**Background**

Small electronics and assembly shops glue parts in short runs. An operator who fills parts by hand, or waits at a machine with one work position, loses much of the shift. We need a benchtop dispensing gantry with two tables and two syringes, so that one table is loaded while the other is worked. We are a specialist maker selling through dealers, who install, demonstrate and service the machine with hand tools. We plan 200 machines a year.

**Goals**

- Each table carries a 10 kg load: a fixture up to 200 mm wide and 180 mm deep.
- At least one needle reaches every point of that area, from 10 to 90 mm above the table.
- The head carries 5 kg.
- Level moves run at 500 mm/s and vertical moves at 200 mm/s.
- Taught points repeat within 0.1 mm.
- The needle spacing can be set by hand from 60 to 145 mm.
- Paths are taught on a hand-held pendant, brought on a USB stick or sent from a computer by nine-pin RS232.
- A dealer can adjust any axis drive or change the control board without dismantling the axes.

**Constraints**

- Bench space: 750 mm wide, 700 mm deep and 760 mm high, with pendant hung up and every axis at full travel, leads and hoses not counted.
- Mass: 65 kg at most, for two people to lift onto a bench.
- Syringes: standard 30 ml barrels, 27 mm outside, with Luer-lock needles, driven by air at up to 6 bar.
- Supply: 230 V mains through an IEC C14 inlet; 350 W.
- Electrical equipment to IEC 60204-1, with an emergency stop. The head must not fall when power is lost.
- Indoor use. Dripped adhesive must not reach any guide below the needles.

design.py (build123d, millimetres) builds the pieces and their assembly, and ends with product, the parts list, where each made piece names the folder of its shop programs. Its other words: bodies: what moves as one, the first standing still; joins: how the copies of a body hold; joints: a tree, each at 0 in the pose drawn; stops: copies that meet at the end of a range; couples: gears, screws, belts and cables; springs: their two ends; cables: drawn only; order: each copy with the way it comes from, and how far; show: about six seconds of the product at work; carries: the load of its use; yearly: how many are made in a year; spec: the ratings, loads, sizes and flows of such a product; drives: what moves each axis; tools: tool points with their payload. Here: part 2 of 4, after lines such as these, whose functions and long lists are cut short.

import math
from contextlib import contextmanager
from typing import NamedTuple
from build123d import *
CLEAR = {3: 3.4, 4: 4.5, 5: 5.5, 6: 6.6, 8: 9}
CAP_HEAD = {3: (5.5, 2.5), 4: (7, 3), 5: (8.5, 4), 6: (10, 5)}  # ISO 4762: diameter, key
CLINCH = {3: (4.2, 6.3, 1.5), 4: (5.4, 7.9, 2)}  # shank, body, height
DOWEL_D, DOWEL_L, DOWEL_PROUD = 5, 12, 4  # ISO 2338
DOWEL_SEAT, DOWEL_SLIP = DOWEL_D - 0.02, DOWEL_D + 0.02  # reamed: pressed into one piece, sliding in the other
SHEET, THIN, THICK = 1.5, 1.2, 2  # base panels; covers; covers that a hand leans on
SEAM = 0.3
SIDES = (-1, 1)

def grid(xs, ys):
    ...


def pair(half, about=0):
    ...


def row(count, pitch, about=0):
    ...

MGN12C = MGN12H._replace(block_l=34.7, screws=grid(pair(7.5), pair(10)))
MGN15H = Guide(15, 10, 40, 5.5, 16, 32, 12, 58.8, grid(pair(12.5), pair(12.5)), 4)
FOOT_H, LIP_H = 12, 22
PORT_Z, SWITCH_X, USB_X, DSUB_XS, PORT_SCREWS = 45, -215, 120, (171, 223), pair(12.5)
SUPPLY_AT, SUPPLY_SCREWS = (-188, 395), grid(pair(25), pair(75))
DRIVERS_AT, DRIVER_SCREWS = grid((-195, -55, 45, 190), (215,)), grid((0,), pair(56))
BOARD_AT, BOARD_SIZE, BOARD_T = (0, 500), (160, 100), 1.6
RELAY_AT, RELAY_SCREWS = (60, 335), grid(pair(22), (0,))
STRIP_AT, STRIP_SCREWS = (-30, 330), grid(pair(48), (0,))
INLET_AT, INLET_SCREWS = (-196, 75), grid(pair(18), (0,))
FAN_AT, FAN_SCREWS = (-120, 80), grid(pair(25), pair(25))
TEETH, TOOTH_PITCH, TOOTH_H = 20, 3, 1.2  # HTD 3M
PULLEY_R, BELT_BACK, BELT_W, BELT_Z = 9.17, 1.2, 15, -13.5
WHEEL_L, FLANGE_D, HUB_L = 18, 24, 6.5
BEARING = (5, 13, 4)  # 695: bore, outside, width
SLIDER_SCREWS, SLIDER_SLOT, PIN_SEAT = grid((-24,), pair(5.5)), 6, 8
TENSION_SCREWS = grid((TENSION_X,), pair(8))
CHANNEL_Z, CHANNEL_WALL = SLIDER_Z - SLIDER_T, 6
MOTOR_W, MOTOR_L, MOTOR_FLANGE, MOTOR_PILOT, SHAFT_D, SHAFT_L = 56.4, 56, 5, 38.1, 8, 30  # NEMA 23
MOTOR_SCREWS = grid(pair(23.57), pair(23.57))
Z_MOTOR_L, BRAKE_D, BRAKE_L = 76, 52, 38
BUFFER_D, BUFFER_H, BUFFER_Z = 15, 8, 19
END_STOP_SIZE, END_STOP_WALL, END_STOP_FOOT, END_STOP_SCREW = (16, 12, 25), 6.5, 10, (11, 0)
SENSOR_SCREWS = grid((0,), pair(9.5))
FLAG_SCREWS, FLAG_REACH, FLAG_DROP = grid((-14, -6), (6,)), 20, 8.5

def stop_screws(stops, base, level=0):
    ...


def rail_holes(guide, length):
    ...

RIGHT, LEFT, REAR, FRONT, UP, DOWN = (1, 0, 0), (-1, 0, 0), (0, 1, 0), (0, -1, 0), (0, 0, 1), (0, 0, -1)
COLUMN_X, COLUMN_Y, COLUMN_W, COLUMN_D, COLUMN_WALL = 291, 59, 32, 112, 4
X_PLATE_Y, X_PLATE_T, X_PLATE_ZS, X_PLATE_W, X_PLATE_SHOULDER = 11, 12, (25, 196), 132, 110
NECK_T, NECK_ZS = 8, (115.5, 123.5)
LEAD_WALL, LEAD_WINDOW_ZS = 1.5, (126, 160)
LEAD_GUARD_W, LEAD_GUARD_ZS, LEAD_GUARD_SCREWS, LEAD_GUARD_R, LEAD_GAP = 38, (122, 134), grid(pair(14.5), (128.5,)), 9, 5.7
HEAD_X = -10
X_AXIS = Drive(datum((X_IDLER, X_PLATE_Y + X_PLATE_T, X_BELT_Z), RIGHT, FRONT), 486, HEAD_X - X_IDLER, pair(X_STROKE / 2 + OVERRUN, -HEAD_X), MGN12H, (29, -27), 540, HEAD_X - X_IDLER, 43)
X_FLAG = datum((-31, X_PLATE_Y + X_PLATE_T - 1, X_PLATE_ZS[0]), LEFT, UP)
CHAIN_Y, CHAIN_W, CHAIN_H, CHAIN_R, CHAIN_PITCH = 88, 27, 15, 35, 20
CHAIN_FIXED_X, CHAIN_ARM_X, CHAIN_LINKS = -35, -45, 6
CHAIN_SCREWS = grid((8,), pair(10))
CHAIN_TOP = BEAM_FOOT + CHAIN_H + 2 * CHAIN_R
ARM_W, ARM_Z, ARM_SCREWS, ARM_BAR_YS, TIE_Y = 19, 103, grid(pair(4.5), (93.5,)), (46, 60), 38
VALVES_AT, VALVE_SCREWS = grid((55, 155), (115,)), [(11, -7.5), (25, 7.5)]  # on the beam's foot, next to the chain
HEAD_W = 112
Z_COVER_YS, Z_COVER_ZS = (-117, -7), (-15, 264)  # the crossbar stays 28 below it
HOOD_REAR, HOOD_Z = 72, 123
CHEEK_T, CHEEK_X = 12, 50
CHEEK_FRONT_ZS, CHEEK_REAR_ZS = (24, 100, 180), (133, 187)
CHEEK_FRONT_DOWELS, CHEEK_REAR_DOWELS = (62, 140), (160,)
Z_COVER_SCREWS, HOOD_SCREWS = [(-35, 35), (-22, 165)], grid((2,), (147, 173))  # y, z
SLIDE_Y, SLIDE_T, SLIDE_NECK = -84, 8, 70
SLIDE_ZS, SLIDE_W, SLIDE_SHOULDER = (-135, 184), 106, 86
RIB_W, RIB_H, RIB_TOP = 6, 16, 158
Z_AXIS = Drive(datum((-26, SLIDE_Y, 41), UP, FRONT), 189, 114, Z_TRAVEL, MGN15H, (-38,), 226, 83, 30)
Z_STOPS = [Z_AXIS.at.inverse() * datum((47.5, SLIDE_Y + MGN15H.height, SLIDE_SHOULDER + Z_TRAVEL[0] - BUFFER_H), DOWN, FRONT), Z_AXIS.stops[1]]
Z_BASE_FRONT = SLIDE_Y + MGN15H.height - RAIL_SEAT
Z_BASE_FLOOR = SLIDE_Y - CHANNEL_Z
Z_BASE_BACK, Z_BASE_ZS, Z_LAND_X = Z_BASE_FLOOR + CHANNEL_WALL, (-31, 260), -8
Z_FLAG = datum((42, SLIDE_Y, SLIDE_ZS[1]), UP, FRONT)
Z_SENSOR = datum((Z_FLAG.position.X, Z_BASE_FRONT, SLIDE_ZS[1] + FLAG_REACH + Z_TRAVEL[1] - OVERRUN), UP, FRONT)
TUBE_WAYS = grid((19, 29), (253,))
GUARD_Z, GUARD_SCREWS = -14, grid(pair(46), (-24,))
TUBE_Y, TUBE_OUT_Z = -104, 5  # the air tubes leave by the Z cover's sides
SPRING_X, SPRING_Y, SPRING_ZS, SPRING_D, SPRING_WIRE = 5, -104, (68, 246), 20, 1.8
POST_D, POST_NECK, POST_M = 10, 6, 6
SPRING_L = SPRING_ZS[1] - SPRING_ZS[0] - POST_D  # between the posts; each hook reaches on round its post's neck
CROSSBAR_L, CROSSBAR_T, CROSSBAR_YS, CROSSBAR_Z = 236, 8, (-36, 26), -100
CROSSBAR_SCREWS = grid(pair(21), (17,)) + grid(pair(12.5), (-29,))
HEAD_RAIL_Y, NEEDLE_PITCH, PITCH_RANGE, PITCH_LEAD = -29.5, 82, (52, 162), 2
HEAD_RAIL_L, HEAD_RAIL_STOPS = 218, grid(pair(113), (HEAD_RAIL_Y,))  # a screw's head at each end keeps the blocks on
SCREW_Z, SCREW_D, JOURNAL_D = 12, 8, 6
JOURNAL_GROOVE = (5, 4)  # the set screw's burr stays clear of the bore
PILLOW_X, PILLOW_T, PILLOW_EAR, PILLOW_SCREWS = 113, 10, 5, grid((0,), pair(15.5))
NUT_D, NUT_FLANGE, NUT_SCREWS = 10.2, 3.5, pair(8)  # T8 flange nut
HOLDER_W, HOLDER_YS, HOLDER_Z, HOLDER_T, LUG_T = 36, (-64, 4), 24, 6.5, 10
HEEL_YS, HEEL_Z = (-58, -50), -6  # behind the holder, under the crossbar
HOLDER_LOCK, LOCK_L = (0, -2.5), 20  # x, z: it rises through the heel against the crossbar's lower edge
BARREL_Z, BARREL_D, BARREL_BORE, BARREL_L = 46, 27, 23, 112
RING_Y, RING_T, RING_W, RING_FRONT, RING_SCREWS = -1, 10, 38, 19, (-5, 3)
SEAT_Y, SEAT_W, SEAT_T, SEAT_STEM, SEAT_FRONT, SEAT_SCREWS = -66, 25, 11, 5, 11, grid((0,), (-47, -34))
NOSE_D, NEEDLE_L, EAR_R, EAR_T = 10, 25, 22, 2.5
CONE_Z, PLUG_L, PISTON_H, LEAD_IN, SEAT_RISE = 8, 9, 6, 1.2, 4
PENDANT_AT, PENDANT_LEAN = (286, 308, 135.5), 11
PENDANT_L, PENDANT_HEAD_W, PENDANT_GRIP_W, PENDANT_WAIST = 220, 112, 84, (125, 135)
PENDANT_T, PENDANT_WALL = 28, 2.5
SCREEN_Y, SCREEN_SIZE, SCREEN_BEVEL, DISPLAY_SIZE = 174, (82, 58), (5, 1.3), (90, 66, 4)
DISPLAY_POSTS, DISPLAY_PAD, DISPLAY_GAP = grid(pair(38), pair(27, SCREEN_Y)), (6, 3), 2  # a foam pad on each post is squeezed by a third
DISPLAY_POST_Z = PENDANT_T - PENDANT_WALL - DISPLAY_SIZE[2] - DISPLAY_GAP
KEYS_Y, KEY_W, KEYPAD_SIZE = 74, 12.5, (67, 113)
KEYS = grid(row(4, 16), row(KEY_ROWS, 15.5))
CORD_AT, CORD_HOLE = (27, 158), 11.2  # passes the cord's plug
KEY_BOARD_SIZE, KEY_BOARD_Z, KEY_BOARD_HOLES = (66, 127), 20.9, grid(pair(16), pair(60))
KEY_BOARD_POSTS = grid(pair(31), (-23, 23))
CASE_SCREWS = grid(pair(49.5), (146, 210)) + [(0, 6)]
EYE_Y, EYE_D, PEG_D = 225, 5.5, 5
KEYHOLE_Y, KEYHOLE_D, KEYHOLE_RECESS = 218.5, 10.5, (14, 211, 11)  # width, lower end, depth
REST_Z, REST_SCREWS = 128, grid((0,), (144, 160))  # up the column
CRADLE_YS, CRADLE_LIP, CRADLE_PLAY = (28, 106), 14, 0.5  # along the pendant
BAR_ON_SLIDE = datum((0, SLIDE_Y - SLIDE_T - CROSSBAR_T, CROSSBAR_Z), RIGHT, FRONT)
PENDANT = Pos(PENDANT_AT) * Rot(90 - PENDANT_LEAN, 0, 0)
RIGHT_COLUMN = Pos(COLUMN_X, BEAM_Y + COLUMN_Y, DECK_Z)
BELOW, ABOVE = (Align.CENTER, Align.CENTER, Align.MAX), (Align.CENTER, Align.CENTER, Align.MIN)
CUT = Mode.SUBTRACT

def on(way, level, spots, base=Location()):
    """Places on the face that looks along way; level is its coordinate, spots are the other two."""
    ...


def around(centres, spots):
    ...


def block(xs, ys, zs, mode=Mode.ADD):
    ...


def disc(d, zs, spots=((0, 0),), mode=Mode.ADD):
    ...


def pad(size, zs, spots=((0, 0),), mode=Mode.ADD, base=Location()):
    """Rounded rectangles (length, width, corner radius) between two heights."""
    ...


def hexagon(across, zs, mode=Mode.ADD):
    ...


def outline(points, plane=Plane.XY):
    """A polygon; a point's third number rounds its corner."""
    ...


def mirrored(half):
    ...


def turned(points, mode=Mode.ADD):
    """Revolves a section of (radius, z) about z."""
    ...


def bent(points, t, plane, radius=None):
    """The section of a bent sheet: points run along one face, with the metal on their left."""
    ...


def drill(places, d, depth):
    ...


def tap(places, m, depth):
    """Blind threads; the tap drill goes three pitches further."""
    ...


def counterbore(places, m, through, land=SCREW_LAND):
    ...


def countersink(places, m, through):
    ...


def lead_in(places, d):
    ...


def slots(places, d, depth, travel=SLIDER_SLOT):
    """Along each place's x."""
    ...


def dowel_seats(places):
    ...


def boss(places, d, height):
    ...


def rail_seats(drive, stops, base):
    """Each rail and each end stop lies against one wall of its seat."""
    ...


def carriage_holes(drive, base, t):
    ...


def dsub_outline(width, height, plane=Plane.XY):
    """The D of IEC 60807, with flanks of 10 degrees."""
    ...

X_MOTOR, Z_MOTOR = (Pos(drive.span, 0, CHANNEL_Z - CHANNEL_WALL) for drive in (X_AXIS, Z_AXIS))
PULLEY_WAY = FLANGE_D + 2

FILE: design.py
# ---------------------------------------------------------------- head pieces
def make_x_plate():
    """Necked where it passes the covers; the leads pass them in a channel in its back, and leave by its window."""
    low, high = LEAD_WINDOW_ZS
    back, neck, upright = X_PLATE_Y + X_PLATE_T, X_PLATE_Y + NECK_T, Location(Plane.XZ)
    with BuildPart() as plate:
        half = [(X_PLATE_W / 2, X_PLATE_ZS[0]), (X_PLATE_W / 2, X_PLATE_SHOULDER, 1), (HEAD_W / 2, X_PLATE_SHOULDER, 5.5), (HEAD_W / 2, X_PLATE_ZS[1])]
        extrude(outline(mirrored(half), Plane.XZ.offset(-back)), X_PLATE_T)
        block(pair(HEAD_W), (neck, back), NECK_ZS, CUT)
        pad((LEAD_GUARD_W + 4, 18, 3.5), (-back, THIN - neck), [(0, sum(LEAD_GUARD_ZS) / 2)], CUT, upright)
        pad((ARM_W + 1, high - ARM_Z + 2, 3.5), (-back, -X_PLATE_Y - LEAD_WALL), [(0, (ARM_Z - 2 + high) / 2)], CUT, upright)
        pad((ARM_W + 1, high - low, 3.5), (-back, 0), [(0, (low + high) / 2)], CUT, upright)
        carriage_holes(X_AXIS, Pos(-HEAD_X, 0) * X_AXIS.at, X_PLATE_T)
        drill(on(REAR, back, grid(pair(CHEEK_X), CHEEK_REAR_ZS)), CLEAR[5], X_PLATE_T)
        drill(on(REAR, back, grid(pair(CHEEK_X), CHEEK_REAR_DOWELS)), DOWEL_SLIP, X_PLATE_T)
        drill(on(REAR, back, ARM_SCREWS + LEAD_GUARD_SCREWS), 3, X_PLATE_T)
        tap(on(DOWN, 0, FLAG_SCREWS, X_FLAG), 3, 6)
    return plate.part


def make_lead_guard():
    # Shuts the leads into the X plate's channel, and keeps them off the rear cover's edge
    face, low = X_PLATE_Y + NECK_T - THIN, ARM_Z + SHEET + LEAD_GAP
    with BuildPart() as guard:
        extrude(bent([(face, LEAD_GUARD_ZS[1]), (face, low), (TIE_Y + 6, low)], THIN, Plane.YZ, LEAD_GUARD_R), ARM_W / 2, both=True)
        block(pair(LEAD_GUARD_W / 2), (face, face + THIN), LEAD_GUARD_ZS)
        drill(on(FRONT, face, LEAD_GUARD_SCREWS), CLEAR[3], THIN)
    return guard.part


def make_chain_arm():
    """Carries the leads over the web, and cranks left to the chain's end."""
    back, end, top, (near, far) = X_PLATE_Y + X_PLATE_T, CHAIN_Y + CHAIN_W / 2 + 3, ARM_Z + SHEET, ARM_BAR_YS
    half, (left, right) = ARM_W / 2, pair(8, CHAIN_ARM_X + CHAIN_SCREWS[0][0])
    with BuildPart() as arm:
        extrude(bent([(far, top), (back, top), (back, ARM_SCREWS[0][1] - 6)], SHEET, Plane.YZ), half, both=True)
        extrude(outline([(half, near), (half, far), (right, far, 3), (right, end, 3), (left, end, 3), (left, near, 3)], Plane.XY.offset(ARM_Z)), SHEET)
        drill(on(FRONT, back, ARM_SCREWS) + on(DOWN, ARM_Z, around([(CHAIN_ARM_X, CHAIN_Y)], CHAIN_SCREWS)), CLEAR[3], SHEET)
    return arm.part


def make_cheek():
    """Reaches from the X plate over the beam cover and down behind the Z base."""
    top, throat = X_PLATE_ZS[1], Z_COVER_YS[1] - 2
    with BuildPart() as cheek:
        extrude(outline([(Z_BASE_BACK, 0), (Z_BASE_BACK + 20, 0, 4), (throat, 90, 20), (throat, HOOD_Z, 8), (X_PLATE_Y, HOOD_Z), (X_PLATE_Y, top), (Z_BASE_BACK, top)], Plane.YZ), CHEEK_T / 2, both=True)
        drill(on(RIGHT, CHEEK_T / 2, Z_COVER_SCREWS + HOOD_SCREWS), 3, CHEEK_T)
        tap(on(FRONT, Z_BASE_BACK, grid((0,), CHEEK_FRONT_ZS)) + on(REAR, X_PLATE_Y, grid((0,), CHEEK_REAR_ZS)), 5, 10)
        dowel_seats(on(FRONT, Z_BASE_BACK, grid((0,), CHEEK_FRONT_DOWELS)) + on(REAR, X_PLATE_Y, grid((0,), CHEEK_REAR_DOWELS)))
    return cheek.part


def make_z_base():
    """A land for the rail and the sensor, and a rebate beside it for the belt."""
    t = Z_BASE_BACK - Z_BASE_FRONT
    with BuildPart() as base:
        block(pair(HEAD_W / 2), (Z_BASE_FRONT, Z_BASE_BACK), Z_BASE_ZS)
        block((-HEAD_W, Z_LAND_X), (Z_BASE_FRONT, Z_BASE_FLOOR), Z_BASE_ZS, CUT)
        rail_seats(Z_AXIS, Z_STOPS, Z_AXIS.at)
        tap(on(UP, -MGN15H.height, Z_AXIS.rail_screws, Z_AXIS.at) + on(UP, 0, SENSOR_SCREWS, Z_SENSOR), 3, 8)
        tap(stop_screws(Z_STOPS, Z_AXIS.at), 5, 8)
        tap(on(FRONT, Z_BASE_FRONT, GUARD_SCREWS[1:]), 3, 8)
        tap(on(FRONT, Z_BASE_FRONT, [(SPRING_X, SPRING_ZS[1])]), POST_M, 12)
        slots(on(UP, CHANNEL_Z, SLIDER_SCREWS, Z_AXIS.at), CLEAR[4], CHANNEL_WALL)
        drill(on(UP, CHANNEL_Z, TENSION_SCREWS, Z_AXIS.at) + on(FRONT, Z_BASE_FLOOR, GUARD_SCREWS[:1]), 3, CHANNEL_WALL)
        drill(on(DOWN, 0, MOTOR_SCREWS, Z_AXIS.at * Z_MOTOR), 4, t)
        drill(on(DOWN, 0, [(0, 0)], Z_AXIS.at * Z_MOTOR), PULLEY_WAY, t)
        drill(on(DOWN, 0, [(0, 0)], Z_AXIS.at * Z_MOTOR), MOTOR_PILOT + 0.1, 2)  # NEMA 23 pilot
        counterbore(on(FRONT, Z_BASE_FRONT, grid(pair(CHEEK_X), CHEEK_FRONT_ZS)), 5, t, CHANNEL_WALL)
        drill(on(FRONT, Z_BASE_FRONT, grid(pair(CHEEK_X), CHEEK_FRONT_DOWELS)), DOWEL_SLIP, t)
        drill(on(FRONT, Z_BASE_FRONT, TUBE_WAYS) + [Z_SENSOR], CLEAR[5], t)
    return base.part


def make_z_slide():
    """A rib along each edge stiffens the tongue; the crossbar is levelled against their lower ends."""
    low, top = SLIDE_ZS
    with BuildPart() as slide:
        half = [(SLIDE_NECK / 2, low, 2), (SLIDE_NECK / 2, SLIDE_SHOULDER, 5.5), (SLIDE_W / 2, SLIDE_SHOULDER, 1), (SLIDE_W / 2, top, 2)]
        extrude(outline(mirrored(half), Plane.XZ.offset(-SLIDE_Y)), SLIDE_T)
        for x in pair((SLIDE_NECK - RIB_W) / 2):
            block(pair(RIB_W / 2, x), (SLIDE_Y - SLIDE_T - RIB_H, SLIDE_Y), (CROSSBAR_Z + CROSSBAR_YS[1], RIB_TOP))
        carriage_holes(Z_AXIS, Z_AXIS.at, SLIDE_T)
        drill(on(DOWN, 0, FLAG_SCREWS, Z_FLAG), 3, SLIDE_T)
        drill(on(REAR, SLIDE_Y, [(SPRING_X, SPRING_ZS[0])]), POST_M, SLIDE_T)
        drill(on(UP, -CROSSBAR_T, CROSSBAR_SCREWS, BAR_ON_SLIDE), CLEAR[4], SLIDE_T)
    return slide.part


def make_z_guard():
    # Closes the head from below against fingers, and leaves a gap for the tension screw's key
    half, front, top, opening = HEAD_W / 2 - 1, Z_COVER_YS[0] + THIN + 1, GUARD_Z + SHEET, SLIDE_NECK / 2 + 1.5
    with BuildPart() as guard:
        for face, (left, right) in ((Z_BASE_FLOOR, (-half, -opening)), (Z_BASE_FRONT, (Z_LAND_X + 3, half))):
            extrude(bent([(face, Z_BASE_ZS[0] + 1), (face, top), (front, top)], SHEET, Plane.YZ.offset(left)), right - left)
        block((-half, Z_LAND_X - 1), (front, Z_BASE_FLOOR - 7), (GUARD_Z, top))
        block(pair(half), (front, Z_BASE_FRONT - 5), (GUARD_Z, top))
        pad((2 * opening, SLIDE_T + 3, 1), (GUARD_Z, top), [(0, SLIDE_Y - SLIDE_T / 2)], CUT)
        pad((RIB_W + 3, RIB_H + SLIDE_T + 3, 1), (GUARD_Z, top), grid(pair((SLIDE_NECK - RIB_W) / 2), (SLIDE_Y - (SLIDE_T + RIB_H) / 2,)), CUT)
        drill(on(REAR, 0, GUARD_SCREWS), CLEAR[3], -SLIDE_Y)
    return guard.part


POST_THREADS, POST_RELIEF, POST_GROOVE, POST_END, POST_TOMMY = (7.5, 10), (4.5, 2), 2, 5, (2.5, 5)
POST_REACHES = (SLIDE_Y - SLIDE_T - SPRING_Y, Z_BASE_FRONT - SPRING_Y)


def spring_post(reach, thread):
    """A stud, a groove for the spring's hook at reach, and a cross hole for a tommy bar."""
    with BuildPart() as post:
        r, stud, relief, top = POST_D / 2, POST_M / 2, POST_RELIEF[0] / 2, reach + POST_END
        turned([(0, -thread), (stud - 0.7, -thread), (stud, 0.7 - thread), (stud, -POST_RELIEF[1]), (relief, -POST_RELIEF[1]), (relief, 0), (r, 0), (r, top), (0, top)])
        low, high = pair(POST_GROOVE / 2, reach)
        turned([(POST_NECK / 2, low), (r, low), (r, high), (POST_NECK / 2, high)], CUT)
        drill(on(RIGHT, r, [(0, POST_TOMMY[1])]), POST_TOMMY[0], POST_D)
    return post.part


def make_lower_spring_post():
    return spring_post(POST_REACHES[0], POST_THREADS[0])


def make_upper_spring_post():
    return spring_post(POST_REACHES[1], POST_THREADS[1])


def make_z_spring():
    with BuildPart() as spring:
        disc(SPRING_D, (0, SPRING_L))
        disc(SPRING_D - 2 * SPRING_WIRE, (0, SPRING_L), mode=CUT)
    return spring.part


def head_cover(face, edge, low):
    """An upright U whose web lies at y = face and whose legs end at y = edge, with a lid folded from the web."""
    half, top, corner = HEAD_W / 2 + THIN, Z_COVER_ZS[1], 2 * THIN + SEAM
    way = 1 if edge > face else -1
    extrude(bent([(-half, edge), (-half, face), (half, face), (half, edge)][::way], THIN, Plane.XY.offset(low)), top - corner - low)
    extrude(bent([(edge, top), (face, top), (face, low)][::way], THIN, Plane.YZ), half - corner, both=True)
    block(pair(half - THIN - SEAM), (face + way * 2 * corner, edge), (top - THIN, top))
    for side in SIDES:
        block((side * half, side * (half - THIN)), (face + way * corner, edge), (low, top))


def make_z_cover():
    with BuildPart() as cover:
        head_cover(*Z_COVER_YS, Z_COVER_ZS[0])
        drill(on(RIGHT, HEAD_W, Z_COVER_SCREWS), CLEAR[3], 2 * HEAD_W)
        drill(on(RIGHT, HEAD_W, [(TUBE_Y, TUBE_OUT_Z)]), CLEAR[6], 2 * HEAD_W)
    return cover.part


def make_z_hood():
    with BuildPart() as hood:
        head_cover(HOOD_REAR, Z_COVER_YS[1] + SEAM, HOOD_Z)
        drill(on(RIGHT, HEAD_W, HOOD_SCREWS), CLEAR[3], 2 * HEAD_W)
    return hood.part


HEAD_RAIL_SCREWS = grid(rail_holes(MGN12C, HEAD_RAIL_L), (HEAD_RAIL_Y,))


def make_crossbar():
    with BuildPart() as bar:
        block(pair(CROSSBAR_L / 2), CROSSBAR_YS, (-CROSSBAR_T, 0))
        drill(on(UP, 0, CROSSBAR_SCREWS + HEAD_RAIL_STOPS + around(grid(pair(PILLOW_X), (0,)), PILLOW_SCREWS)), 4, CROSSBAR_T)
        drill(on(UP, 0, HEAD_RAIL_SCREWS), 3, CROSSBAR_T)
    return bar.part


PILLOW_H = SCREW_Z + JOURNAL_D / 2 + 5


def make_pillow_block():
    with BuildPart() as pillow:
        extrude(outline(mirrored([(20.5, 0), (20.5, PILLOW_EAR), (11, PILLOW_EAR), (11, PILLOW_H)]), Plane.YZ), PILLOW_T / 2, both=True)
        fillet(pillow.edges().filter_by(Axis.Z).group_by(lambda e: abs(e.center().Y))[-1], 3)
        drill(on(UP, PILLOW_EAR, PILLOW_SCREWS), CLEAR[4], PILLOW_EAR)
        drill(on(RIGHT, PILLOW_T / 2, [(0, SCREW_Z)]), JOURNAL_D, PILLOW_T)  # H7
        drill(on(UP, PILLOW_H, [(0, 0)]), 3, PILLOW_H - SCREW_Z)
    return pillow.part


HOLDER_BLOCK_SCREWS = around([(0, HEAD_RAIL_Y)], MGN12C.screws)


def make_holder():
    """Rides on a short guide block; the pitch screw passes behind it, through the lug that carries the nut."""
    half, lug = HOLDER_W / 2, 11.2
    with BuildPart() as holder:
        extrude(outline([(-half, HOLDER_YS[0], 1), (half, HOLDER_YS[0], 1), (half, lug), (half - LUG_T, lug), (half - LUG_T, HOLDER_YS[1], 5.5), (-half, HOLDER_YS[1], 1)],
                        Plane.XY.offset(1)), HOLDER_Z - 1)
        block(pair(HOLDER_W), (HOLDER_YS[0], -lug), (0, MGN12C.height), CUT)
        block((-HOLDER_W, half - LUG_T), pair(lug), (0, MGN12C.height), CUT)
        extrude(outline([(-HOLDER_W, -lug), (half - LUG_T, -lug, 5.5), (half - LUG_T, lug), (-HOLDER_W, lug)]), HOLDER_Z - HOLDER_T, mode=CUT)
        block(pair(half), HEEL_YS, (HEEL_Z, MGN12C.height))
        counterbore(on(UP, HOLDER_Z, HOLDER_BLOCK_SCREWS), 3, HOLDER_Z - MGN12C.height)
        drill(on(UP, HOLDER_Z, SEAT_SCREWS), 4, HOLDER_Z)
        drill(on(FRONT, HEEL_YS[0], [HOLDER_LOCK]), 3, HEEL_YS[1] - HEEL_YS[0])
        countersink(on(DOWN, HOLDER_Z - HOLDER_T, grid(RING_SCREWS, (RING_Y,))), 3, HOLDER_T)
        drill(on(RIGHT, half, [(0, SCREW_Z)]), NUT_D + 0.2, LUG_T)
        drill(on(RIGHT, half, grid(NUT_SCREWS, (SCREW_Z,))), 3, LUG_T + 4)
    return holder.part


def make_barrel_ring():
    """The barrel's axis is y."""
    half, back = RING_W / 2, HOLDER_Z - BARREL_Z
    with BuildPart() as ring:
        extrude(outline(mirrored([(half, back, 1), (half, RING_FRONT, 10)]), Plane.XZ), RING_T / 2, both=True)
        drill(on(REAR, RING_T / 2, [(0, 0)]), BARREL_D + 0.1, RING_T)
        lead_in(on(REAR, RING_T / 2, [(0, 0)]), BARREL_D + 0.1)
        drill(on(DOWN, back, grid(RING_SCREWS, (0,))), 3, -back)
        drill(on(UP, RING_FRONT, [(0, 0)]), 4, RING_FRONT)
    return ring.part


def make_barrel_seat():
    """Takes the barrel's nose on the y axis; the slot in its stem lets it rise for a longer needle."""
    back, slot_ys = HOLDER_Z - BARREL_Z, [y - SEAT_Y for _, y in SEAT_SCREWS]
    with BuildPart() as seat:
        block(pair(SEAT_W / 2), (-SEAT_T, 0), (back, SEAT_FRONT))
        block(pair(SEAT_W / 2), (0, slot_ys[1] + 9), (back, back + SEAT_STEM))
        with BuildSketch(Plane.XY.offset(back)):
            with Locations((0, (sum(slot_ys) - SEAT_RISE) / 2)):
                SlotCenterToCenter(slot_ys[1] - slot_ys[0] + SEAT_RISE, CLEAR[4], rotation=90)
        extrude(amount=SEAT_STEM, mode=CUT)
        drill(on(REAR, 0, [(0, 0)]), NOSE_D + 0.1, SEAT_T)
        lead_in(on(REAR, 0, [(0, 0)]), NOSE_D + 0.1)
        drill(on(UP, SEAT_FRONT, [(0, -SEAT_T / 2)]), 3, SEAT_FRONT)
    return seat.part


# ---------------------------------------------------------------- pendant pieces
def pendant_outline(inset, z):
    grip, head, (low, high) = PENDANT_GRIP_W / 2 - inset, PENDANT_HEAD_W / 2 - inset, PENDANT_WAIST
    half = [(grip, inset, 17 - inset), (grip, low + inset / 2, 8 + inset), (head, high + inset / 2, 8 - inset), (head, PENDANT_L - inset, 10 - inset)]
    return outline(mirrored(half), Plane.XY.offset(z))


CASE_LAND = PENDANT_T / 2 - 3


def make_pendant_back():
    joint, (width, low, depth) = PENDANT_T / 2, KEYHOLE_RECESS
    with BuildPart() as case:
        extrude(pendant_outline(0, 0), joint)
        fillet(case.edges().group_by(Axis.Z)[0], 3)
        extrude(pendant_outline(PENDANT_WALL, PENDANT_WALL), joint, mode=CUT)
        disc(9, (PENDANT_WALL, joint), CASE_SCREWS)
        disc(7, (PENDANT_WALL, KEY_BOARD_Z), around([(0, KEYS_Y)], KEY_BOARD_HOLES))
        disc(4, (PENDANT_WALL, KEY_BOARD_Z), around([(0, KEYS_Y)], KEY_BOARD_POSTS))
        disc(DISPLAY_PAD[0], (PENDANT_WALL, DISPLAY_POST_Z), DISPLAY_POSTS)
        block(pair(width / 2 + PENDANT_WALL), (low - PENDANT_WALL, PENDANT_L - 1), (PENDANT_WALL, joint))
        block(pair(width / 2), (low, PENDANT_L), (PENDANT_WALL, depth), CUT)  # room for the peg's head
        extrude(outline(mirrored([(8, PENDANT_L - 4), (8, EYE_Y + 5.5, 7)])), PENDANT_WALL)  # hanging eye, with a keyhole
        with BuildSketch():
            with Locations((0, (KEYHOLE_Y + EYE_Y) / 2)):
                SlotCenterToCenter(EYE_Y - KEYHOLE_Y, EYE_D, rotation=90)
            with Locations((0, KEYHOLE_Y)):
                Circle(KEYHOLE_D / 2)
            with Locations(CORD_AT):
                Circle(CORD_HOLE / 2)
        extrude(amount=PENDANT_WALL, mode=CUT)
        drill(on(UP, KEY_BOARD_Z, around([(0, KEYS_Y)], KEY_BOARD_HOLES)), 2.3, 10)
        drill(on(DOWN, 0, CASE_SCREWS), 3.2, joint)
        drill(on(DOWN, 0, CASE_SCREWS), 6.2, CASE_LAND)
    return case.part


def make_pendant_front():
    joint, ceiling = PENDANT_T / 2, PENDANT_T - PENDANT_WALL
    width, height, t = DISPLAY_SIZE
    with BuildPart() as case:
        extrude(pendant_outline(0, joint), joint)
        fillet(case.edges().group_by(Axis.Z)[-1], 4)
        extrude(pendant_outline(PENDANT_WALL, joint), ceiling - joint, mode=CUT)
        disc(8.4, (joint, ceiling), CASE_SCREWS)
        block(pair(width / 2 + 2), pair(height / 2 + 2, SCREEN_Y), (ceiling - 2, ceiling))  # rim round the display
        block(pair(width / 2 + 0.2), pair(height / 2 + 0.2, SCREEN_Y), (ceiling - t, ceiling), CUT)
        pad((*SCREEN_SIZE, 1.5), (ceiling, PENDANT_T), [(0, SCREEN_Y)], CUT)
        for wider, deeper in ((0, SCREEN_BEVEL[1]), (SCREEN_BEVEL[0], 0)):  # the face slopes down to the screen
            with BuildSketch(Plane((0, SCREEN_Y, PENDANT_T - deeper))):
                RectangleRounded(*(size + 2 * wider for size in SCREEN_SIZE), 1.5 + wider)
        loft(ruled=True, mode=CUT)
        pad((KEY_W + 0.7, KEY_W + 0.7, 1.8), (ceiling, PENDANT_T), around([(0, KEYS_Y)], KEYS), CUT)
        drill(on(DOWN, joint, CASE_SCREWS), 2.3, 9)
    return case.part


KEYPAD_WEB, KEY_H = 1, 4
KEYPAD_RIM = PENDANT_T - PENDANT_WALL - KEY_BOARD_Z - BOARD_T


def make_keypad():
    """A silicone mat whose rim stands on the board; z = 0 lies against the case."""
    width, height = KEYPAD_SIZE
    with BuildPart() as mat:
        pad((width, height, 2), (-KEYPAD_RIM, 0))
        pad((width - 3, height - 3, 1), (-KEYPAD_RIM, -KEYPAD_WEB), mode=CUT)
        pad((KEY_W, KEY_W, 1.5), (0, KEY_H), KEYS)
    return mat.part


def make_pendant_board():
    with BuildPart() as board:
        Box(*KEY_BOARD_SIZE, BOARD_T, align=ABOVE)
        drill(on(UP, BOARD_T, KEY_BOARD_HOLES), 3.2, BOARD_T)
    return board.part


PEG_THREAD, PEG_RELIEF, PEG_NECK, PEG_HEAD = 6.5, (3, 1.5), 6.5, (9, 2)


def make_pendant_peg():
    with BuildPart() as peg:
        disc(4, (-PEG_THREAD, -PEG_RELIEF[1]))
        disc(PEG_RELIEF[0], (-PEG_RELIEF[1], 0))
        disc(PEG_D, (0, PEG_NECK))
        disc(PEG_HEAD[0], (PEG_NECK, PEG_NECK + PEG_HEAD[1]))
    return peg.part


def make_pendant_rest():
    """A cradle for the pendant's grip, with a lip at each side; y = 0 is the column's face."""
    back, half = (RIGHT_COLUMN * Pos(0, -COLUMN_D / 2)).inverse() * PENDANT, PENDANT_GRIP_W / 2 + CRADLE_PLAY
    lean = lambda z: (back.position.Y + (z - back.position.Z) * math.tan(math.radians(PENDANT_LEAN)), z)
    with BuildPart() as rest:
        extrude(bent([(-SHEET, REST_SCREWS[1][1] + 8), (-SHEET, REST_Z), lean(REST_Z), lean(REST_Z - 22)], SHEET, Plane.YZ), 14, both=True)
        top, = on(FRONT, CRADLE_YS[1], [(0, 0)], back)
        extrude(bent([(half, CRADLE_LIP), (half, 0), (-half, 0), (-half, CRADLE_LIP)], SHEET, Plane(top)), CRADLE_YS[1] - CRADLE_YS[0])
        drill(on(REAR, 0, REST_SCREWS), CLEAR[4], SHEET)
    return rest.part


# ---------------------------------------------------------------- standard parts
def cap_screw(m, length):
    with BuildPart() as screw:
        r = CAP_HEAD[m][0] / 2
        turned([(0, -length), (m / 2, -length), (m / 2, 0), (r, 0), (r, 0.9 * m), (0.9 * r, m), (0, m)])
        hexagon(CAP_HEAD[m][1], (0.45 * m, m), CUT)
    return screw.part


def button_screw(m, length):
    with BuildPart() as screw:
        turned([(0, -length), (m / 2, -length), (m / 2, 0), (0.95 * m, 0), (0.95 * m, 0.1 * m), (0.75 * m, 0.35 * m), (0.4 * m, 0.55 * m), (0, 0.55 * m)])
        hexagon(2.5, (0.2 * m, m), CUT)
    return screw.part


def pan_screw(d, length):
    with BuildPart() as screw:
        turned([(0, -length), (d / 2, -length), (d / 2, 0), (d / 2 + 1.3, 0), (d / 2 + 1.3, 1.1), (1.7, 2.4), (0, 2.4)])
        block(pair(1.4), pair(0.35), (1, 2.4), CUT)
        block(pair(0.35), pair(1.4), (1, 2.4), CUT)
    return screw.part


def countersunk_screw(m, length):
    with BuildPart() as screw:
        turned([(0, -length), (m / 2, -length), (m / 2, -0.62 * m), (1.12 * m, 0), (0, 0)])
        hexagon((m + 1) / 2, (-0.44 * m, 0), CUT)
    return screw.part


def dowel():
    r = DOWEL_D / 2
    with BuildPart() as pin:
        turned([(0, 0), (r - 0.5, 0), (r, 0.5), (r, DOWEL_L - 0.5), (r - 0.5, DOWEL_L), (0, DOWEL_L)])
    return pin.part


def set_screw(m, length):
    with BuildPart() as screw:
        disc(m, (-length, 0))
        hexagon(m / 2, (-m / 2, 0), CUT)
    return screw.part


def nut(m, across, height):
    with BuildPart() as body:
        hexagon(across, (0, height))
        disc(m, (0, height), mode=CUT)
    return body.part


def ring(bore, d, height):
    with BuildPart() as body:
        disc(d, (0, height))
        disc(bore, (0, height), mode=CUT)
    return body.part


def clinch_nut(m):
    shank, d, height = CLINCH[m]
    with BuildPart() as body:
        turned([(m / 2, -0.9), (shank / 2, -0.9), (shank / 2, 0), (d / 2, 0), (d / 2, height), (m / 2, height)])
    return body.part


def hex_standoff(m, across, height, stud, inside=None):
    with BuildPart() as body:
        hexagon(across, (0, height))
        disc(m, (-stud, 0))
        disc(inside or m, (1.2, height), mode=CUT)
    return body.part


def make_earth_stud():
    with BuildPart() as stud:
        disc(4, (0, 12))
    return stud.part


EARTH_LUG_T, LOCK_WASHER = 1.6, (4.3, 8, 0.5)


def make_earth_lug():
    with BuildPart() as lug:
        disc(9, (0, EARTH_LUG_T))
        pad((5, 24, 1), (0, EARTH_LUG_T))
        disc(4.3, (0, EARTH_LUG_T), mode=CUT)
    return lug.part


def grommet(length):
    with BuildPart() as sleeve:
        turned([(2.1, -length), (CLEAR[5] / 2, -length), (CLEAR[5] / 2, 0), (4.5, 0), (4.5, 1), (2.6, 1), (2.1, 0)])
    return sleeve.part


def make_tube_grommet():
    """A lip on each side of the sheet; it grips the tube."""
    r = CLEAR[6] / 2
    with BuildPart() as sleeve:
        turned([(2, -THIN - 1.5), (r, -THIN - 1.5), (r + 0.5, -THIN), (r, -THIN), (r, 0), (5, 0), (5, 1.2), (2, 1.2)])
    return sleeve.part


def make_cord_grip():
    """Its barbed halves snap in behind the wall, and its head holds the cord."""
    r = CORD_HOLE / 2
    with BuildPart() as grip:
        turned([(2, -6), (r - 0.4, -6), (r + 0.4, -PENDANT_WALL), (r, -PENDANT_WALL), (r, 0), (r + 1.2, 0), (r + 1.2, 2), (2, 2)])
        disc(CORD_HOLE - 2.6, (-6, 0), mode=CUT)
        block(pair(0.6), pair(CORD_HOLE), (-6, 0), CUT)
    return grip.part


def make_cable_tie():
    top = SHEET + LEAD_GAP + THIN
    with BuildPart() as tie:
        block(pair(ARM_W / 2 + 1), pair(1.8), (-1, top + 1))
        block(pair(ARM_W / 2), pair(2), (0, top), CUT)
        block((ARM_W / 2, ARM_W / 2 + 5), pair(1.8), (3, top + 1))
    return tie.part


def make_e_clip():
    with BuildPart() as clip:
        add(ring(4, 9, 0.7))
        block((0, 5), pair(1.67), (0, 0.7), CUT)
    return clip.part


def make_thumb_screw():
    """z = 0 is its tip."""
    with BuildPart() as screw:
        disc(4, (0, 8))
        disc(12, (8, 12))
        with PolarLocations(6.2, 20):
            Cylinder(0.6, 24, mode=CUT)
    return screw.part


def make_foot():
    with BuildPart() as foot:
        turned([(0, -FOOT_H), (16, -FOOT_H), (19, 0), (4, 0), (4, 13), (0, 13)])
    return foot.part


# ---------------------------------------------------------------- bought drive parts; apart from those on the crossbar
def rail(guide, length):
    with BuildPart() as bar:
        Box(length, guide.rail_w, guide.rail_h, align=ABOVE)
        for side in SIDES:  # raceways
            block(pair(length), pair(1, side * guide.rail_w / 2), pair(1, guide.rail_h - 2.5), CUT)
        holes = on(UP, guide.rail_h, grid(rail_holes(guide, length), (0,)))
        drill(holes, 3.5, guide.rail_h)
        drill(holes, 6, guide.rail_h - guide.web)
    return bar.part

def guide_block(guide):
    """z = 0 is the underside of its rail."""
    play, ends = 0.02, pair(guide.block_l / 2)
    with BuildPart() as carriage:
        block(ends, pair(guide.block_w / 2), (guide.height - guide.block_h, guide.height))
        block(ends, pair(guide.rail_w / 2 + play), (0, guide.rail_h + play), CUT)
        for side in SIDES:  # rows of balls
            block(ends, pair(1 - play, side * guide.rail_w / 2), pair(1 - play, guide.rail_h - 2.5))
            block((side * (guide.block_l / 2 - 6), side * guide.block_l), pair(guide.block_w), (guide.height - 0.5, guide.height), CUT)  # end caps with wipers
        drill(on(UP, guide.height, guide.screws), 3, guide.thread)
    return carriage.part


def make_motor(length=MOTOR_L):
    with BuildPart() as motor:
        pad((MOTOR_W, MOTOR_W, 4), (-length, 0))
        pad((20, 20, 4), (-length, -MOTOR_FLANGE), grid(pair(MOTOR_W / 2), pair(MOTOR_W / 2)), CUT)
        disc(MOTOR_PILOT, (0, 1.6))
        disc(SHAFT_D + 0.06, (3 - length, 2), mode=CUT)
        disc(26.5, (10 - length, -10), mode=CUT)
        drill(on(UP, 0, MOTOR_SCREWS), 5, MOTOR_FLANGE)
        block((-MOTOR_W / 2 - 6, -MOTOR_W / 2), pair(8), (2 - length, 12 - length))  # keyed plug
    return motor.part


def make_brake_motor():
    with BuildPart() as motor:
        add(make_motor(Z_MOTOR_L))
        disc(BRAKE_D, (-Z_MOTOR_L - BRAKE_L, -Z_MOTOR_L))
        block((-MOTOR_W / 2 - 6, 0), pair(5), pair(4, -Z_MOTOR_L - BRAKE_L / 2))  # the brake's plug
    return motor.part


SHAFT_FLAT, SET_SCREW_Z = 3.5, -3.5


def make_motor_rotor(length=MOTOR_L):
    with BuildPart() as rotor:
        disc(SHAFT_D, (4 - length, SHAFT_L))
        disc(26, (10.1 - length, -10.1))
        block((SHAFT_FLAT, 5), pair(5), (2, SHAFT_L), CUT)
        block(pair(5), (SHAFT_FLAT, 5), (2, SHAFT_L), CUT)
    return rotor.part


def toothed_wheel():
    with BuildPart() as wheel:
        with BuildSketch():
            Circle(PULLEY_R)
            with PolarLocations(PULLEY_R - 0.3, TEETH):
                Circle(1, mode=CUT)
        extrude(amount=WHEEL_L)
        disc(FLANGE_D, (0, 1))
        disc(FLANGE_D, (WHEEL_L - 1, WHEEL_L))
    return wheel.part


def make_pulley():
    with BuildPart() as pulley:
        add(toothed_wheel())
        disc(18, (-HUB_L, 0))
        disc(SHAFT_D, (-HUB_L, WHEEL_L), mode=CUT)
        drill(on(RIGHT, 9, [(0, SET_SCREW_Z)]) + on(REAR, 9, [(0, SET_SCREW_Z)]), 3, 9)
    return pulley.part


def make_idler_wheel():
    """A bearing is pressed in from each end, up to a shoulder."""
    with BuildPart() as wheel:
        add(toothed_wheel())
        disc(BEARING[1] - 1.5, (0, WHEEL_L), mode=CUT)
        drill(on(DOWN, 0, [(0, 0)]) + on(UP, WHEEL_L, [(0, 0)]), BEARING[1] - 0.01, BEARING[2])
    return wheel.part


def belt(drive):
    flanks = [(-0.9, PULLEY_R), (-0.4, PULLEY_R - TOOTH_H), (0.4, PULLEY_R - TOOTH_H), (0.9, PULLEY_R)]
    half = [Pos(drive.span / 2 - x, 0) for x in range(0, drive.span, TOOTH_PITCH)]
    half += [Pos(-drive.span / 2, 0) * Rot(0, 0, k * 360 / TEETH) for k in range(TEETH // 2)]
    teeth = [(Rot(0, 0, turn) * tooth * Pos(-x, y)).position for turn in (0, 180) for tooth in half for x, y in flanks]
    with BuildSketch() as back:
        SlotCenterToCenter(drive.span, 2 * (PULLEY_R + BELT_BACK))
    with BuildPart() as band:
        extrude(Face(back.wire(), [Wire.make_polygon(teeth)]), BELT_W, dir=UP, clean=False)
    return band.part


def make_buffer():
    with BuildPart() as buffer:
        disc(BUFFER_D, (0, BUFFER_H))
        disc(4, (-6, 0))
    return buffer.part


SENSOR_EAR = 3.2


def make_home_sensor():
    with BuildPart() as sensor:
        block(pair(3.15), pair(12), (0, SENSOR_EAR))
        block(pair(3.15), pair(6), (0, 10.8))
        block(pair(4), pair(1.55), (SENSOR_EAR, 11), CUT)
        drill(on(UP, SENSOR_EAR, SENSOR_SCREWS), 3.3, SENSOR_EAR)
    return sensor.part


CHAIN_LUG = 3
CHAIN_END_T = ARM_Z - CHAIN_TOP + CHAIN_LUG


def make_chain_end():
    """The moving end bracket, which hangs under the arm."""
    with BuildPart() as end:
        block((0, 14), pair(CHAIN_W / 2), (-CHAIN_END_T, 0))
        drill(on(UP, 0, CHAIN_SCREWS), 3, CHAIN_END_T)
    return end.part


def make_cable_chain():
    """From the fixed end at x = 0 to the left, round the bend and back to the arm."""
    moving = HEAD_X + CHAIN_ARM_X - CHAIN_FIXED_X
    bend, middle = -CHAIN_LINKS * CHAIN_PITCH, CHAIN_H / 2 + CHAIN_R
    links = [Pos(x, 0, CHAIN_H / 2) for x in range(bend + CHAIN_PITCH // 2, 0, CHAIN_PITCH)]
    links += [Pos(x, 0, middle + CHAIN_R) for x in range(bend + CHAIN_PITCH // 2, moving, CHAIN_PITCH)]
    links += [Pos(bend, 0, middle) * Rot(0, angle, 0) * Pos(0, 0, -CHAIN_R) for angle in range(15, 180, 30)]
    with BuildPart() as chain:
        for width, height, mode in ((CHAIN_W, CHAIN_H, Mode.ADD), (20, 10, CUT)):
            with BuildSketch(Plane.XZ):
                with Locations((bend, middle)):
                    Circle(CHAIN_R + height / 2)
                    Circle(CHAIN_R - height / 2, mode=CUT)
                    Rectangle(2 * middle, 3 * middle, align=(Align.MIN, Align.CENTER), mode=CUT)
                for end, z in ((0, middle - CHAIN_R), (moving, middle + CHAIN_R)):
                    with Locations(((bend + end) / 2, z)):
                        Rectangle(end - bend, height)
            extrude(amount=width / 2, both=True, mode=mode)
        with Locations(*links):
            Box(11, 20, CHAIN_H + 3, mode=CUT)
        block((0, 14), pair(CHAIN_W / 2), (0, CHAIN_LUG))
        drill(on(DOWN, 0, CHAIN_SCREWS), CLEAR[3], CHAIN_LUG)
    return chain.part


def make_pitch_screw():
    """Along z; a hex key turns it from either end. Each thread runs out at its journal, so that the nut screws on."""
    inner, outer = pair(PILLOW_T / 2, PILLOW_X)
    play, depth = 0.05, PITCH_LEAD / 2
    with BuildSketch() as section:  # the flanks are round
        with Locations((depth / 2 - 0.05, 0)):
            Circle((SCREW_D - depth) / 2)
    with BuildPart() as screw:
        for side in SIDES:  # right hand, then left hand
            turn = Solid.extrude_linear_with_rotation(section.face(), (0, 0, 0), (0, 0, PITCH_LEAD), -360 * side)
            with Locations(*[(0, 0, side * (z + depth - play) - depth) for z in range(PITCH_LEAD, int(inner), PITCH_LEAD)]):
                add(turn)
            near, far = pair(JOURNAL_GROOVE[1] / 2, PILLOW_X)
            for d, start, end in ((JOURNAL_D - 0.04, inner - play, near), (JOURNAL_GROOVE[0], near, far), (JOURNAL_D - 0.04, far, outer)):
                disc(d, (side * start, side * end))
        disc(SCREW_D, pair(PITCH_LEAD - play))
        for side in SIDES:
            hexagon(3, pair(4, side * outer), CUT)
    return screw.part


def make_pitch_nut():
    with BuildPart() as body:
        disc(22, (0, NUT_FLANGE))
        disc(NUT_D, (-10, NUT_FLANGE + 1.5))
        disc(SCREW_D + 0.1, (-10, 10), mode=CUT)
        drill(on(UP, NUT_FLANGE, grid(NUT_SCREWS, (0,))), 3.5, NUT_FLANGE)
    return body.part


# ---------------------------------------------------------------- syringes: z = 0 is the barrel's shoulder
def make_barrel():
    r, bore, nose = BARREL_D / 2, BARREL_BORE / 2, NOSE_D / 2
    with BuildPart() as barrel:
        extrude(outline(mirrored([(8, -15, 8), (EAR_R, -6, 4), (EAR_R, 6, 4), (8, 15, 8)]), Plane.XY.offset(BARREL_L)), -EAR_T)
        disc(BARREL_BORE, (0, BARREL_L), mode=CUT)
        turned([(1.1, -SEAT_T - 2), (2, -SEAT_T - 2), (2, -4), (3.9, -4), (3.9, -SEAT_T), (nose, -SEAT_T), (nose, 0), (nose + 2, 0), (r, 7),
                (r, BARREL_L), (bore, BARREL_L), (bore, CONE_Z), (1.1, -1)])  # Luer lock nose
    return barrel.part


def make_needle():
    tip = -SEAT_T - NEEDLE_L
    with BuildPart() as needle:
        turned([(0.5, tip), (0.9, tip), (0.9, tip + 15), (1.8, tip + 16), (3, -SEAT_T), (3, -7), (3.9, -7), (3.9, -5), (2, -5), (2, -SEAT_T - 3), (0.5, tip + 17)])
    return needle.part


def make_piston():
    r = BARREL_BORE / 2 + 0.02  # its skirt presses on the bore
    with BuildPart() as piston:
        turned([(0, -6), (r, 0), (r, PISTON_H), (r - 1, PISTON_H), (r - 1, 0.6), (0, -4.8)])
    return piston.part


def make_air_cap():
    # Plugs the barrel; a quarter turn hooks it under the ears, against 250 N of air
    r, inner, outer = BARREL_BORE / 2, EAR_R + 1, EAR_R + 3.5
    with BuildPart() as cap:
        turned([(0.8, -PLUG_L), (r, -PLUG_L), (r, 0), (inner, 0), (inner, -EAR_T), (EAR_R - 4, -EAR_T), (EAR_R - 4, -2 * EAR_T), (outer, -2 * EAR_T),
                (outer, EAR_T), (r - 2, EAR_T), (r - 2, -7), (1.4, -7), (1.4, -3), (0.8, -3)])
        with BuildSketch():
            Circle(outer + 1)
            Circle(r + 2, mode=CUT)
            Rectangle(3 * outer, 16, mode=CUT)
        extrude(amount=PLUG_L, both=True, mode=CUT)
    return cap.part


# ---------------------------------------------------------------- bought electrics and pneumatics; panel parts have the panel's face at z = 0
def make_button_body():
    with BuildPart() as body:
        pad((24, 18, 1), (0, 3))
        disc(16, (-14, 0))
        disc(14, (-26, -14))
        block(pair(4), pair(0.4), (-32, -26))
        pad((18.2, 14.2, 1), (1, 3), mode=CUT)
    return body.part


def make_button_cap():
    with BuildPart() as cap:
        pad((18, 14, 1.5), (1, 7.5))
        fillet(cap.edges().group_by(Axis.Z)[-1], 1)
    return cap.part


def make_reset_button():
    with BuildPart() as button:
        turned([(0, -22), (5, -22), (5, -14), (6, -14), (6, 0), (7.5, 0), (7, 1.5), (4.5, 1.5), (4.5, 2.5), (0, 2.5)])
    return button.part


def make_stop_body():
    with BuildPart() as body:
        turned([(0, -38), (10, -38), (10, -16), (11, -16), (11, 0), (14.5, 0), (14.5, 8), (11, 11), (0, 11)])
    return body.part


def make_stop_mushroom():
    with BuildPart() as head:
        turned([(0, 11), (12, 11), (16, 13), (16, 23, 3), (0, 24)])
        with Locations((0, 0, 19)), PolarLocations(16.8, 12):
            Cylinder(1.8, 16, mode=CUT)
    return head.part


def make_mains_switch():
    with BuildPart() as switch:
        block(pair(10.5), pair(7.5), (0, 2))
        block(pair(9.5), pair(6.35), (-11, 0))
        for x in pair(3.5):
            block(pair(0.4, x), pair(2.4), (-17.1, -11))
        extrude(outline([(-8.3, 2), (8.3, 2), (8.3, 5.1), (-8.3, 3.1)], Plane.XZ), 5, both=True)
        extrude(outline(mirrored([(9.5, -6), (10.1, -SHEET)]), Plane.XZ), 2, both=True)  # snap wings
    return switch.part


DSUB_FLANGE, JACK_THREAD = 1, 2.85  # 4-40 UNC


def make_dsub_port():
    with BuildPart() as port:
        pad((30.8, 12.5, 1), (0, DSUB_FLANGE))
        extrude(dsub_outline(19.3, 10.7), -4)  # rear shell, size E
        pad((13, 6, 1), (-9, 0))  # solder cups
        extrude(outline(mirrored([(7.4, -4.1, 2), (8.8, 4.1, 2)])), 6.5)
        drill(on(UP, 6.5, grid(row(5, 2.77), (1.42,)) + grid(row(4, 2.77), (-1.42,))), 1.1, 4)
        drill(on(UP, DSUB_FLANGE, grid(PORT_SCREWS, (0,))), 3.1, DSUB_FLANGE)
    return port.part


def make_usb_port():
    with BuildPart() as port:
        pad((32, 10, 4), (-SHEET - 7, -SHEET))
        block(pair(9), pair(5), (-24, -SHEET))
        pad((14.4, 7, 0.8), (-SHEET, 0.5))
        block(pair(6.25), pair(2.55), (-9, 1), CUT)
        block(pair(5.5), (0.3, 2.1), (-9, 0))
        drill(on(UP, -SHEET, grid(PORT_SCREWS, (0,))), 3, 7)
    return port.part


INLET_FLANGE = 3


def make_mains_inlet():
    with BuildPart() as inlet:
        pad((44, 35, 4), (0, INLET_FLANGE))
        pad((27, 31.5, 2), (-40, 0))
        extrude(outline(mirrored([(12, -3), (12, 8), (7, 13)]), Plane.XY.offset(INLET_FLANGE)), -17, mode=CUT)
        for x, y in ((-7, 3), (7, 3), (0, 7)):
            block(pair(1, x), pair(2, y), (-14, 0))
        block(pair(11), (-14, -6), (INLET_FLANGE, INLET_FLANGE + 1))  # fuse drawer
        drill(on(UP, INLET_FLANGE, INLET_SCREWS), CLEAR[3], INLET_FLANGE)
    return inlet.part


def make_fan():
    with BuildPart() as fan:
        pad((60, 60, 4), (-15, 0))
        disc(57, (-15, 0), mode=CUT)
        disc(26, (-14, 0))
        block(pair(29), pair(1.5), (-2, 0))
        block(pair(1.5), pair(29), (-2, 0))
        with Locations(*[Rot(0, 0, k * 360 / 7) * Pos(19, 0, -8) * Rot(35, 0, 0) for k in range(7)]):
            Box(16, 13, 1)
        drill(on(UP, 0, FAN_SCREWS), 4, 15)
    return fan.part


SUPPLY_SIZE, SUPPLY_POLES = (115, 215, 30), row(9, 9.5)  # L, N, earth, three minus, three plus


def make_power_supply():
    width, length, height = SUPPLY_SIZE
    with BuildPart() as supply:
        Box(width, length, height, align=ABOVE)
        block(pair(width), (length / 2 - 16, length), (16, height), CUT)
        disc(7, (16, 19), grid(SUPPLY_POLES, (length / 2 - 8,)))
        pad((3, 50, 1), (height - 1, height), grid(row(9, 6), (-55,)), CUT)
        drill(on(DOWN, 0, SUPPLY_SCREWS), 4, 8)
    return supply.part


UNIT_FOOT = 3  # flanges of the units on the tray
DRIVER_PLUGS, RELAY_TABS = {"signals": -33, "motor": 16, "supply": 39}, grid(pair(9), pair(8))


def make_stepper_driver():
    with BuildPart() as driver:
        block(pair(37.75), pair(59), (0, UNIT_FOOT))
        block((-37.75, 27), pair(51), (0, 34))
        for y, half in zip(DRIVER_PLUGS.values(), (13, 12, 7)):
            block((27, 37.75), pair(half, y), (UNIT_FOOT, 24))
        pad((3, 90, 1), (30, 34), grid(row(7, 8, -6), (0,)), CUT)
        drill(on(UP, UNIT_FOOT, DRIVER_SCREWS), 3.5, UNIT_FOOT)
    return driver.part


def make_relay():
    with BuildPart() as relay:
        pad((52, 14, 3), (0, UNIT_FOOT))
        block(pair(16), pair(14), (0, 26))
        pad((6.3, 1, 0.2), (26, 34), RELAY_TABS)
        drill(on(UP, UNIT_FOOT, RELAY_SCREWS), 3.5, UNIT_FOOT)
    return relay.part


STRIP_POLES = row(6, 14)


def make_terminal_strip():
    with BuildPart() as strip:
        pad((106, 22, 3), (0, UNIT_FOOT))
        block(pair(43), pair(11), (0, 14))
        disc(6, (14, 17), grid(STRIP_POLES, pair(5)))
        drill(on(UP, UNIT_FOOT, STRIP_SCREWS), 3.5, UNIT_FOOT)
    return strip.part


MOTOR_PLUGS, MOTOR_PLUG_TOP, FUSE_TABS = dict(zip(("Y1", "Y2", "X", "Z"), row(4, 22))), 26, pair(13)


def make_plug_strip():
    with BuildPart() as strip:
        pad((106, 22, 3), (0, UNIT_FOOT))
        block(pair(44), pair(11), (0, 14))
        pad((20, 12, 1), (14, MOTOR_PLUG_TOP), grid(MOTOR_PLUGS.values(), (0,)))
        drill(on(UP, UNIT_FOOT, STRIP_SCREWS), 3.5, UNIT_FOOT)
    return strip.part


def make_fuse_holder():
    with BuildPart() as holder:
        pad((52, 14, 3), (0, UNIT_FOOT))
        block(pair(17), pair(7), (0, 12))
        pad((19, 5, 1), (12, 20))  # blade fuse
        pad((1, 6.3, 0.2), (12, 20), grid(FUSE_TABS, (0,)))
        drill(on(UP, UNIT_FOOT, RELAY_SCREWS), 3.5, UNIT_FOOT)
    return holder.part


VALVE_H, VALVE_PORTS, EJECTOR_H = 16, {"barrel": 4, "exhaust": 18, "supply": 32}, 26


def make_valve():
    barrel, exhaust, supply = on(UP, VALVE_H, grid(VALVE_PORTS.values(), (0,)))
    with BuildPart() as valve:
        block((-3, 39), pair(11), (0, VALVE_H))
        block((-33, -3), pair(11), (0, 22))  # coil
        block((-29, -17), pair(6), (22, 28))  # plug
        boss([barrel, supply], 9, 10)
        for port, d in ((barrel, 4), (supply, 6)):
            drill([port * Pos(0, 0, 10)], d, 8)
        drill([exhaust], 5, 6)
        drill(on(UP, VALVE_H, VALVE_SCREWS), 3.3, VALVE_H)
    return valve.part


def make_ejector():
    """Screws into the valve's exhaust; its nozzle is fed from above, and blows out at the side."""
    with BuildPart() as ejector:
        disc(5, (-4, 0))
        hexagon(8, (0, 14))
        disc(9, (14, EJECTOR_H))
        disc(1.8, (-4, EJECTOR_H), mode=CUT)
        disc(4, (EJECTOR_H - 8, EJECTOR_H), mode=CUT)
        drill(on(FRONT, -4, [(0, 9)]), 2.5, 4)
    return ejector.part


REGULATOR_PORTS = on(REAR, 20, grid((0,), (-15, -33))) + on(LEFT, -20, [(0, -35)])  # in, out, gauge
THROTTLE_PORTS = on(REAR, 10, grid((0,), (-8, -24)))  # in, out
BRANCH_PORTS, BRANCH_L, KNOB_H = grid(pair(6), pair(6)), 22, 28


def make_regulator():
    """Goes in from behind the panel."""
    with BuildPart() as regulator:
        pad((40, 40, 5), (-SHEET - 42, -SHEET))
        disc(28, (-SHEET, 8))
        disc(26, (8, KNOB_H))
        boss(REGULATOR_PORTS, 12, 8)
        for port, d in zip(REGULATOR_PORTS, (6, 6, 4)):
            drill([port * Pos(0, 0, 8)], d, 7)
    return regulator.part


def make_throttle():
    """Goes in from behind the panel."""
    with BuildPart() as throttle:
        pad((16, 20, 2), (-SHEET - 30, -SHEET))
        disc(12, (-SHEET, 6))
        disc(10, (6, 18))
        boss(THROTTLE_PORTS, 9, 8)
        drill([port * Pos(0, 0, 8) for port in THROTTLE_PORTS], 4, 7)
    return throttle.part


def make_air_branch():
    """Its stem plugs into the inlet."""
    with BuildPart() as branch:
        disc(6, (-12, 0))
        pad((23, 23, 5), (0, BRANCH_L))
        for spot, d in zip(BRANCH_PORTS, (4, 4, 6, 6)):
            drill(on(UP, BRANCH_L, [spot]), d, 8)
    return branch.part


def make_gauge():
    with BuildPart() as gauge:
        turned([(0, -16), (2, -16), (2, -22), (6, -22), (6, -14), (20, -14), (20, 0), (23, 0), (22, 5), (19, 5), (19, 3), (0, 3)])
        block(pair(0.5), (-3, 15), (3, 3.5))
    return gauge.part


def make_air_inlet():
    with BuildPart() as union:
        hexagon(17, (0, 5))
        disc(14, (-14, 10))
        disc(6, (-14, 10), mode=CUT)
    return union.part


PLUG_HOOD_L = 48


def make_pendant_plug():
    with BuildPart() as plug:
        extrude(outline(mirrored([(5, -PLUG_HOOD_L), (5, -36), (16, -22, 3), (16, 0)]), Plane.XZ), 8, both=True)
        extrude(dsub_outline(17.7, 9.2), 6)
        extrude(dsub_outline(16.9, 8.4), 6, mode=CUT)
        disc(1, (0, 5), grid(row(5, 2.77), (1.42,)) + grid(row(4, 2.77), (-1.42,)))
        disc(JACK_THREAD, (0, 4), grid(PORT_SCREWS, (0,)))
    return plug.part


def make_display():
    with BuildPart() as display:
        Box(*DISPLAY_SIZE, align=BELOW)
        pad((SCREEN_SIZE[0] - 0.6, SCREEN_SIZE[1] - 0.6, 1.5), (0, 1.5))
    return display.part


def make_foam_pad():
    with BuildPart() as cushion:
        disc(DISPLAY_PAD[0], (0, DISPLAY_PAD[1]))
    return cushion.part


# ---------------------------------------------------------------- where each copy goes, in the order of assembly
# Screws of the drives, the guides and the moving links go in with medium threadlocker.
PLACES, BODIES, JOINS, STEPS = {}, {"frame": []}, [], [[]]
JOINTS, COUPLES, STOPS, DRIVES = [], [], [], []


def facing(place, local=UP):
    return tuple(round(v, 6) for v in (place * Pos(local)).position - place.position)


def copy(piece, places, body="frame"):
    known = PLACES.setdefault(piece, [])
    names = [f"{piece}-{len(known) + k + 1}" for k in range(len(places))]
    known += places
    BODIES.setdefault(body, []).extend(names)
    return names


def put(piece, places, body="frame", way=None, travel=40, together=(), **how):
    """One step of the order; the copies come in along their own z unless way says otherwise."""
    names = copy(piece, places, body)
    STEPS[-1].append({"put": [*names, *together], **(how or {"from": way or facing(places[0]), "travel": travel})})
    return names


@contextmanager
def aside(name, way=None, travel=80, **how):
    """A group that is built on the bench and then goes in whole."""
    STEPS.append([])
    yield
    steps = STEPS.pop()
    STEPS[-1] += [{"group": name, "steps": steps}, {"put": ["@" + name], **(how or {"from": way, "travel": travel})}]


def join(names, other, how):
    JOINS.extend([name, other, how] for name in names)


def lifted(places, height):
    return [place * Pos(0, 0, height) for place in places]


def behind(places, depth):
    return [place * Pos(0, 0, -depth) * Rot(180, 0, 0) for place in places]


def clinch(m, places, sheet):
    join(put(f"Clinch nut M{m}", places, travel=8), sheet, "press")


def fit_dowels(places, seat, body="frame"):
    join(put("Dowel", lifted(places, DOWEL_PROUD - DOWEL_L), body, travel=15), seat, "press")


def fit_earth(place, sheet=None):
    """Lug and toothed washer on a face that is masked bare: a sheet takes a stud and nut, the frame a screw."""
    if sheet:
        join(put("Earth stud", lifted([place], -SHEET), way=facing(place, DOWN)), sheet, "press")
    put("Earth lug", [place])
    put("Toothed washer", lifted([place], EARTH_LUG_T))
    put("Nut M4" if sheet else "Button screw M4x8", lifted([place], EARTH_LUG_T + LOCK_WASHER[2]))


def fit_grommet(length, places, wall, body="frame"):
    join(put(f"Grommet {length}", places, body, travel=length + 5), wall, "press")


def fit_guides(name, drive, at, rails, blocks, fixed, moving):
    seat, along = -drive.guide.height, facing(at, RIGHT)
    put(rails, on(UP, seat, grid((drive.middle,), drive.rails), at), fixed)
    put(f"Cap screw M3x{drive.guide.web + 6.5:g}", on(UP, seat + drive.guide.web, drive.rail_screws, at), fixed)
    put(blocks, on(UP, seat, drive.blocks, at), moving, along, drive.rail_l + 100)
    JOINTS.append({"name": name, "type": "slide", "on": fixed, "moves": moving, "at": (at * Pos(drive.carriage, sum(drive.rails) / len(drive.rails), seat / 2)).position, "axis": along, "range": drive.travel})


def fit_stops(name, travel, stops, at, carriage, fixed="frame"):
    for end, stop in zip(travel, stops):
        with aside(f"{name} stop at {end:g}", facing(at)):
            put("End stop", [at * stop], fixed)
            buffer, = put("Buffer", on(LEFT, 0, [(0, BUFFER_Z)], at * stop), fixed)
        STOPS.append({"joint": name, "at": end, "between": [carriage, buffer]})
    put("Cap screw M5x16", stop_screws(stops, at, END_STOP_FOOT), fixed)
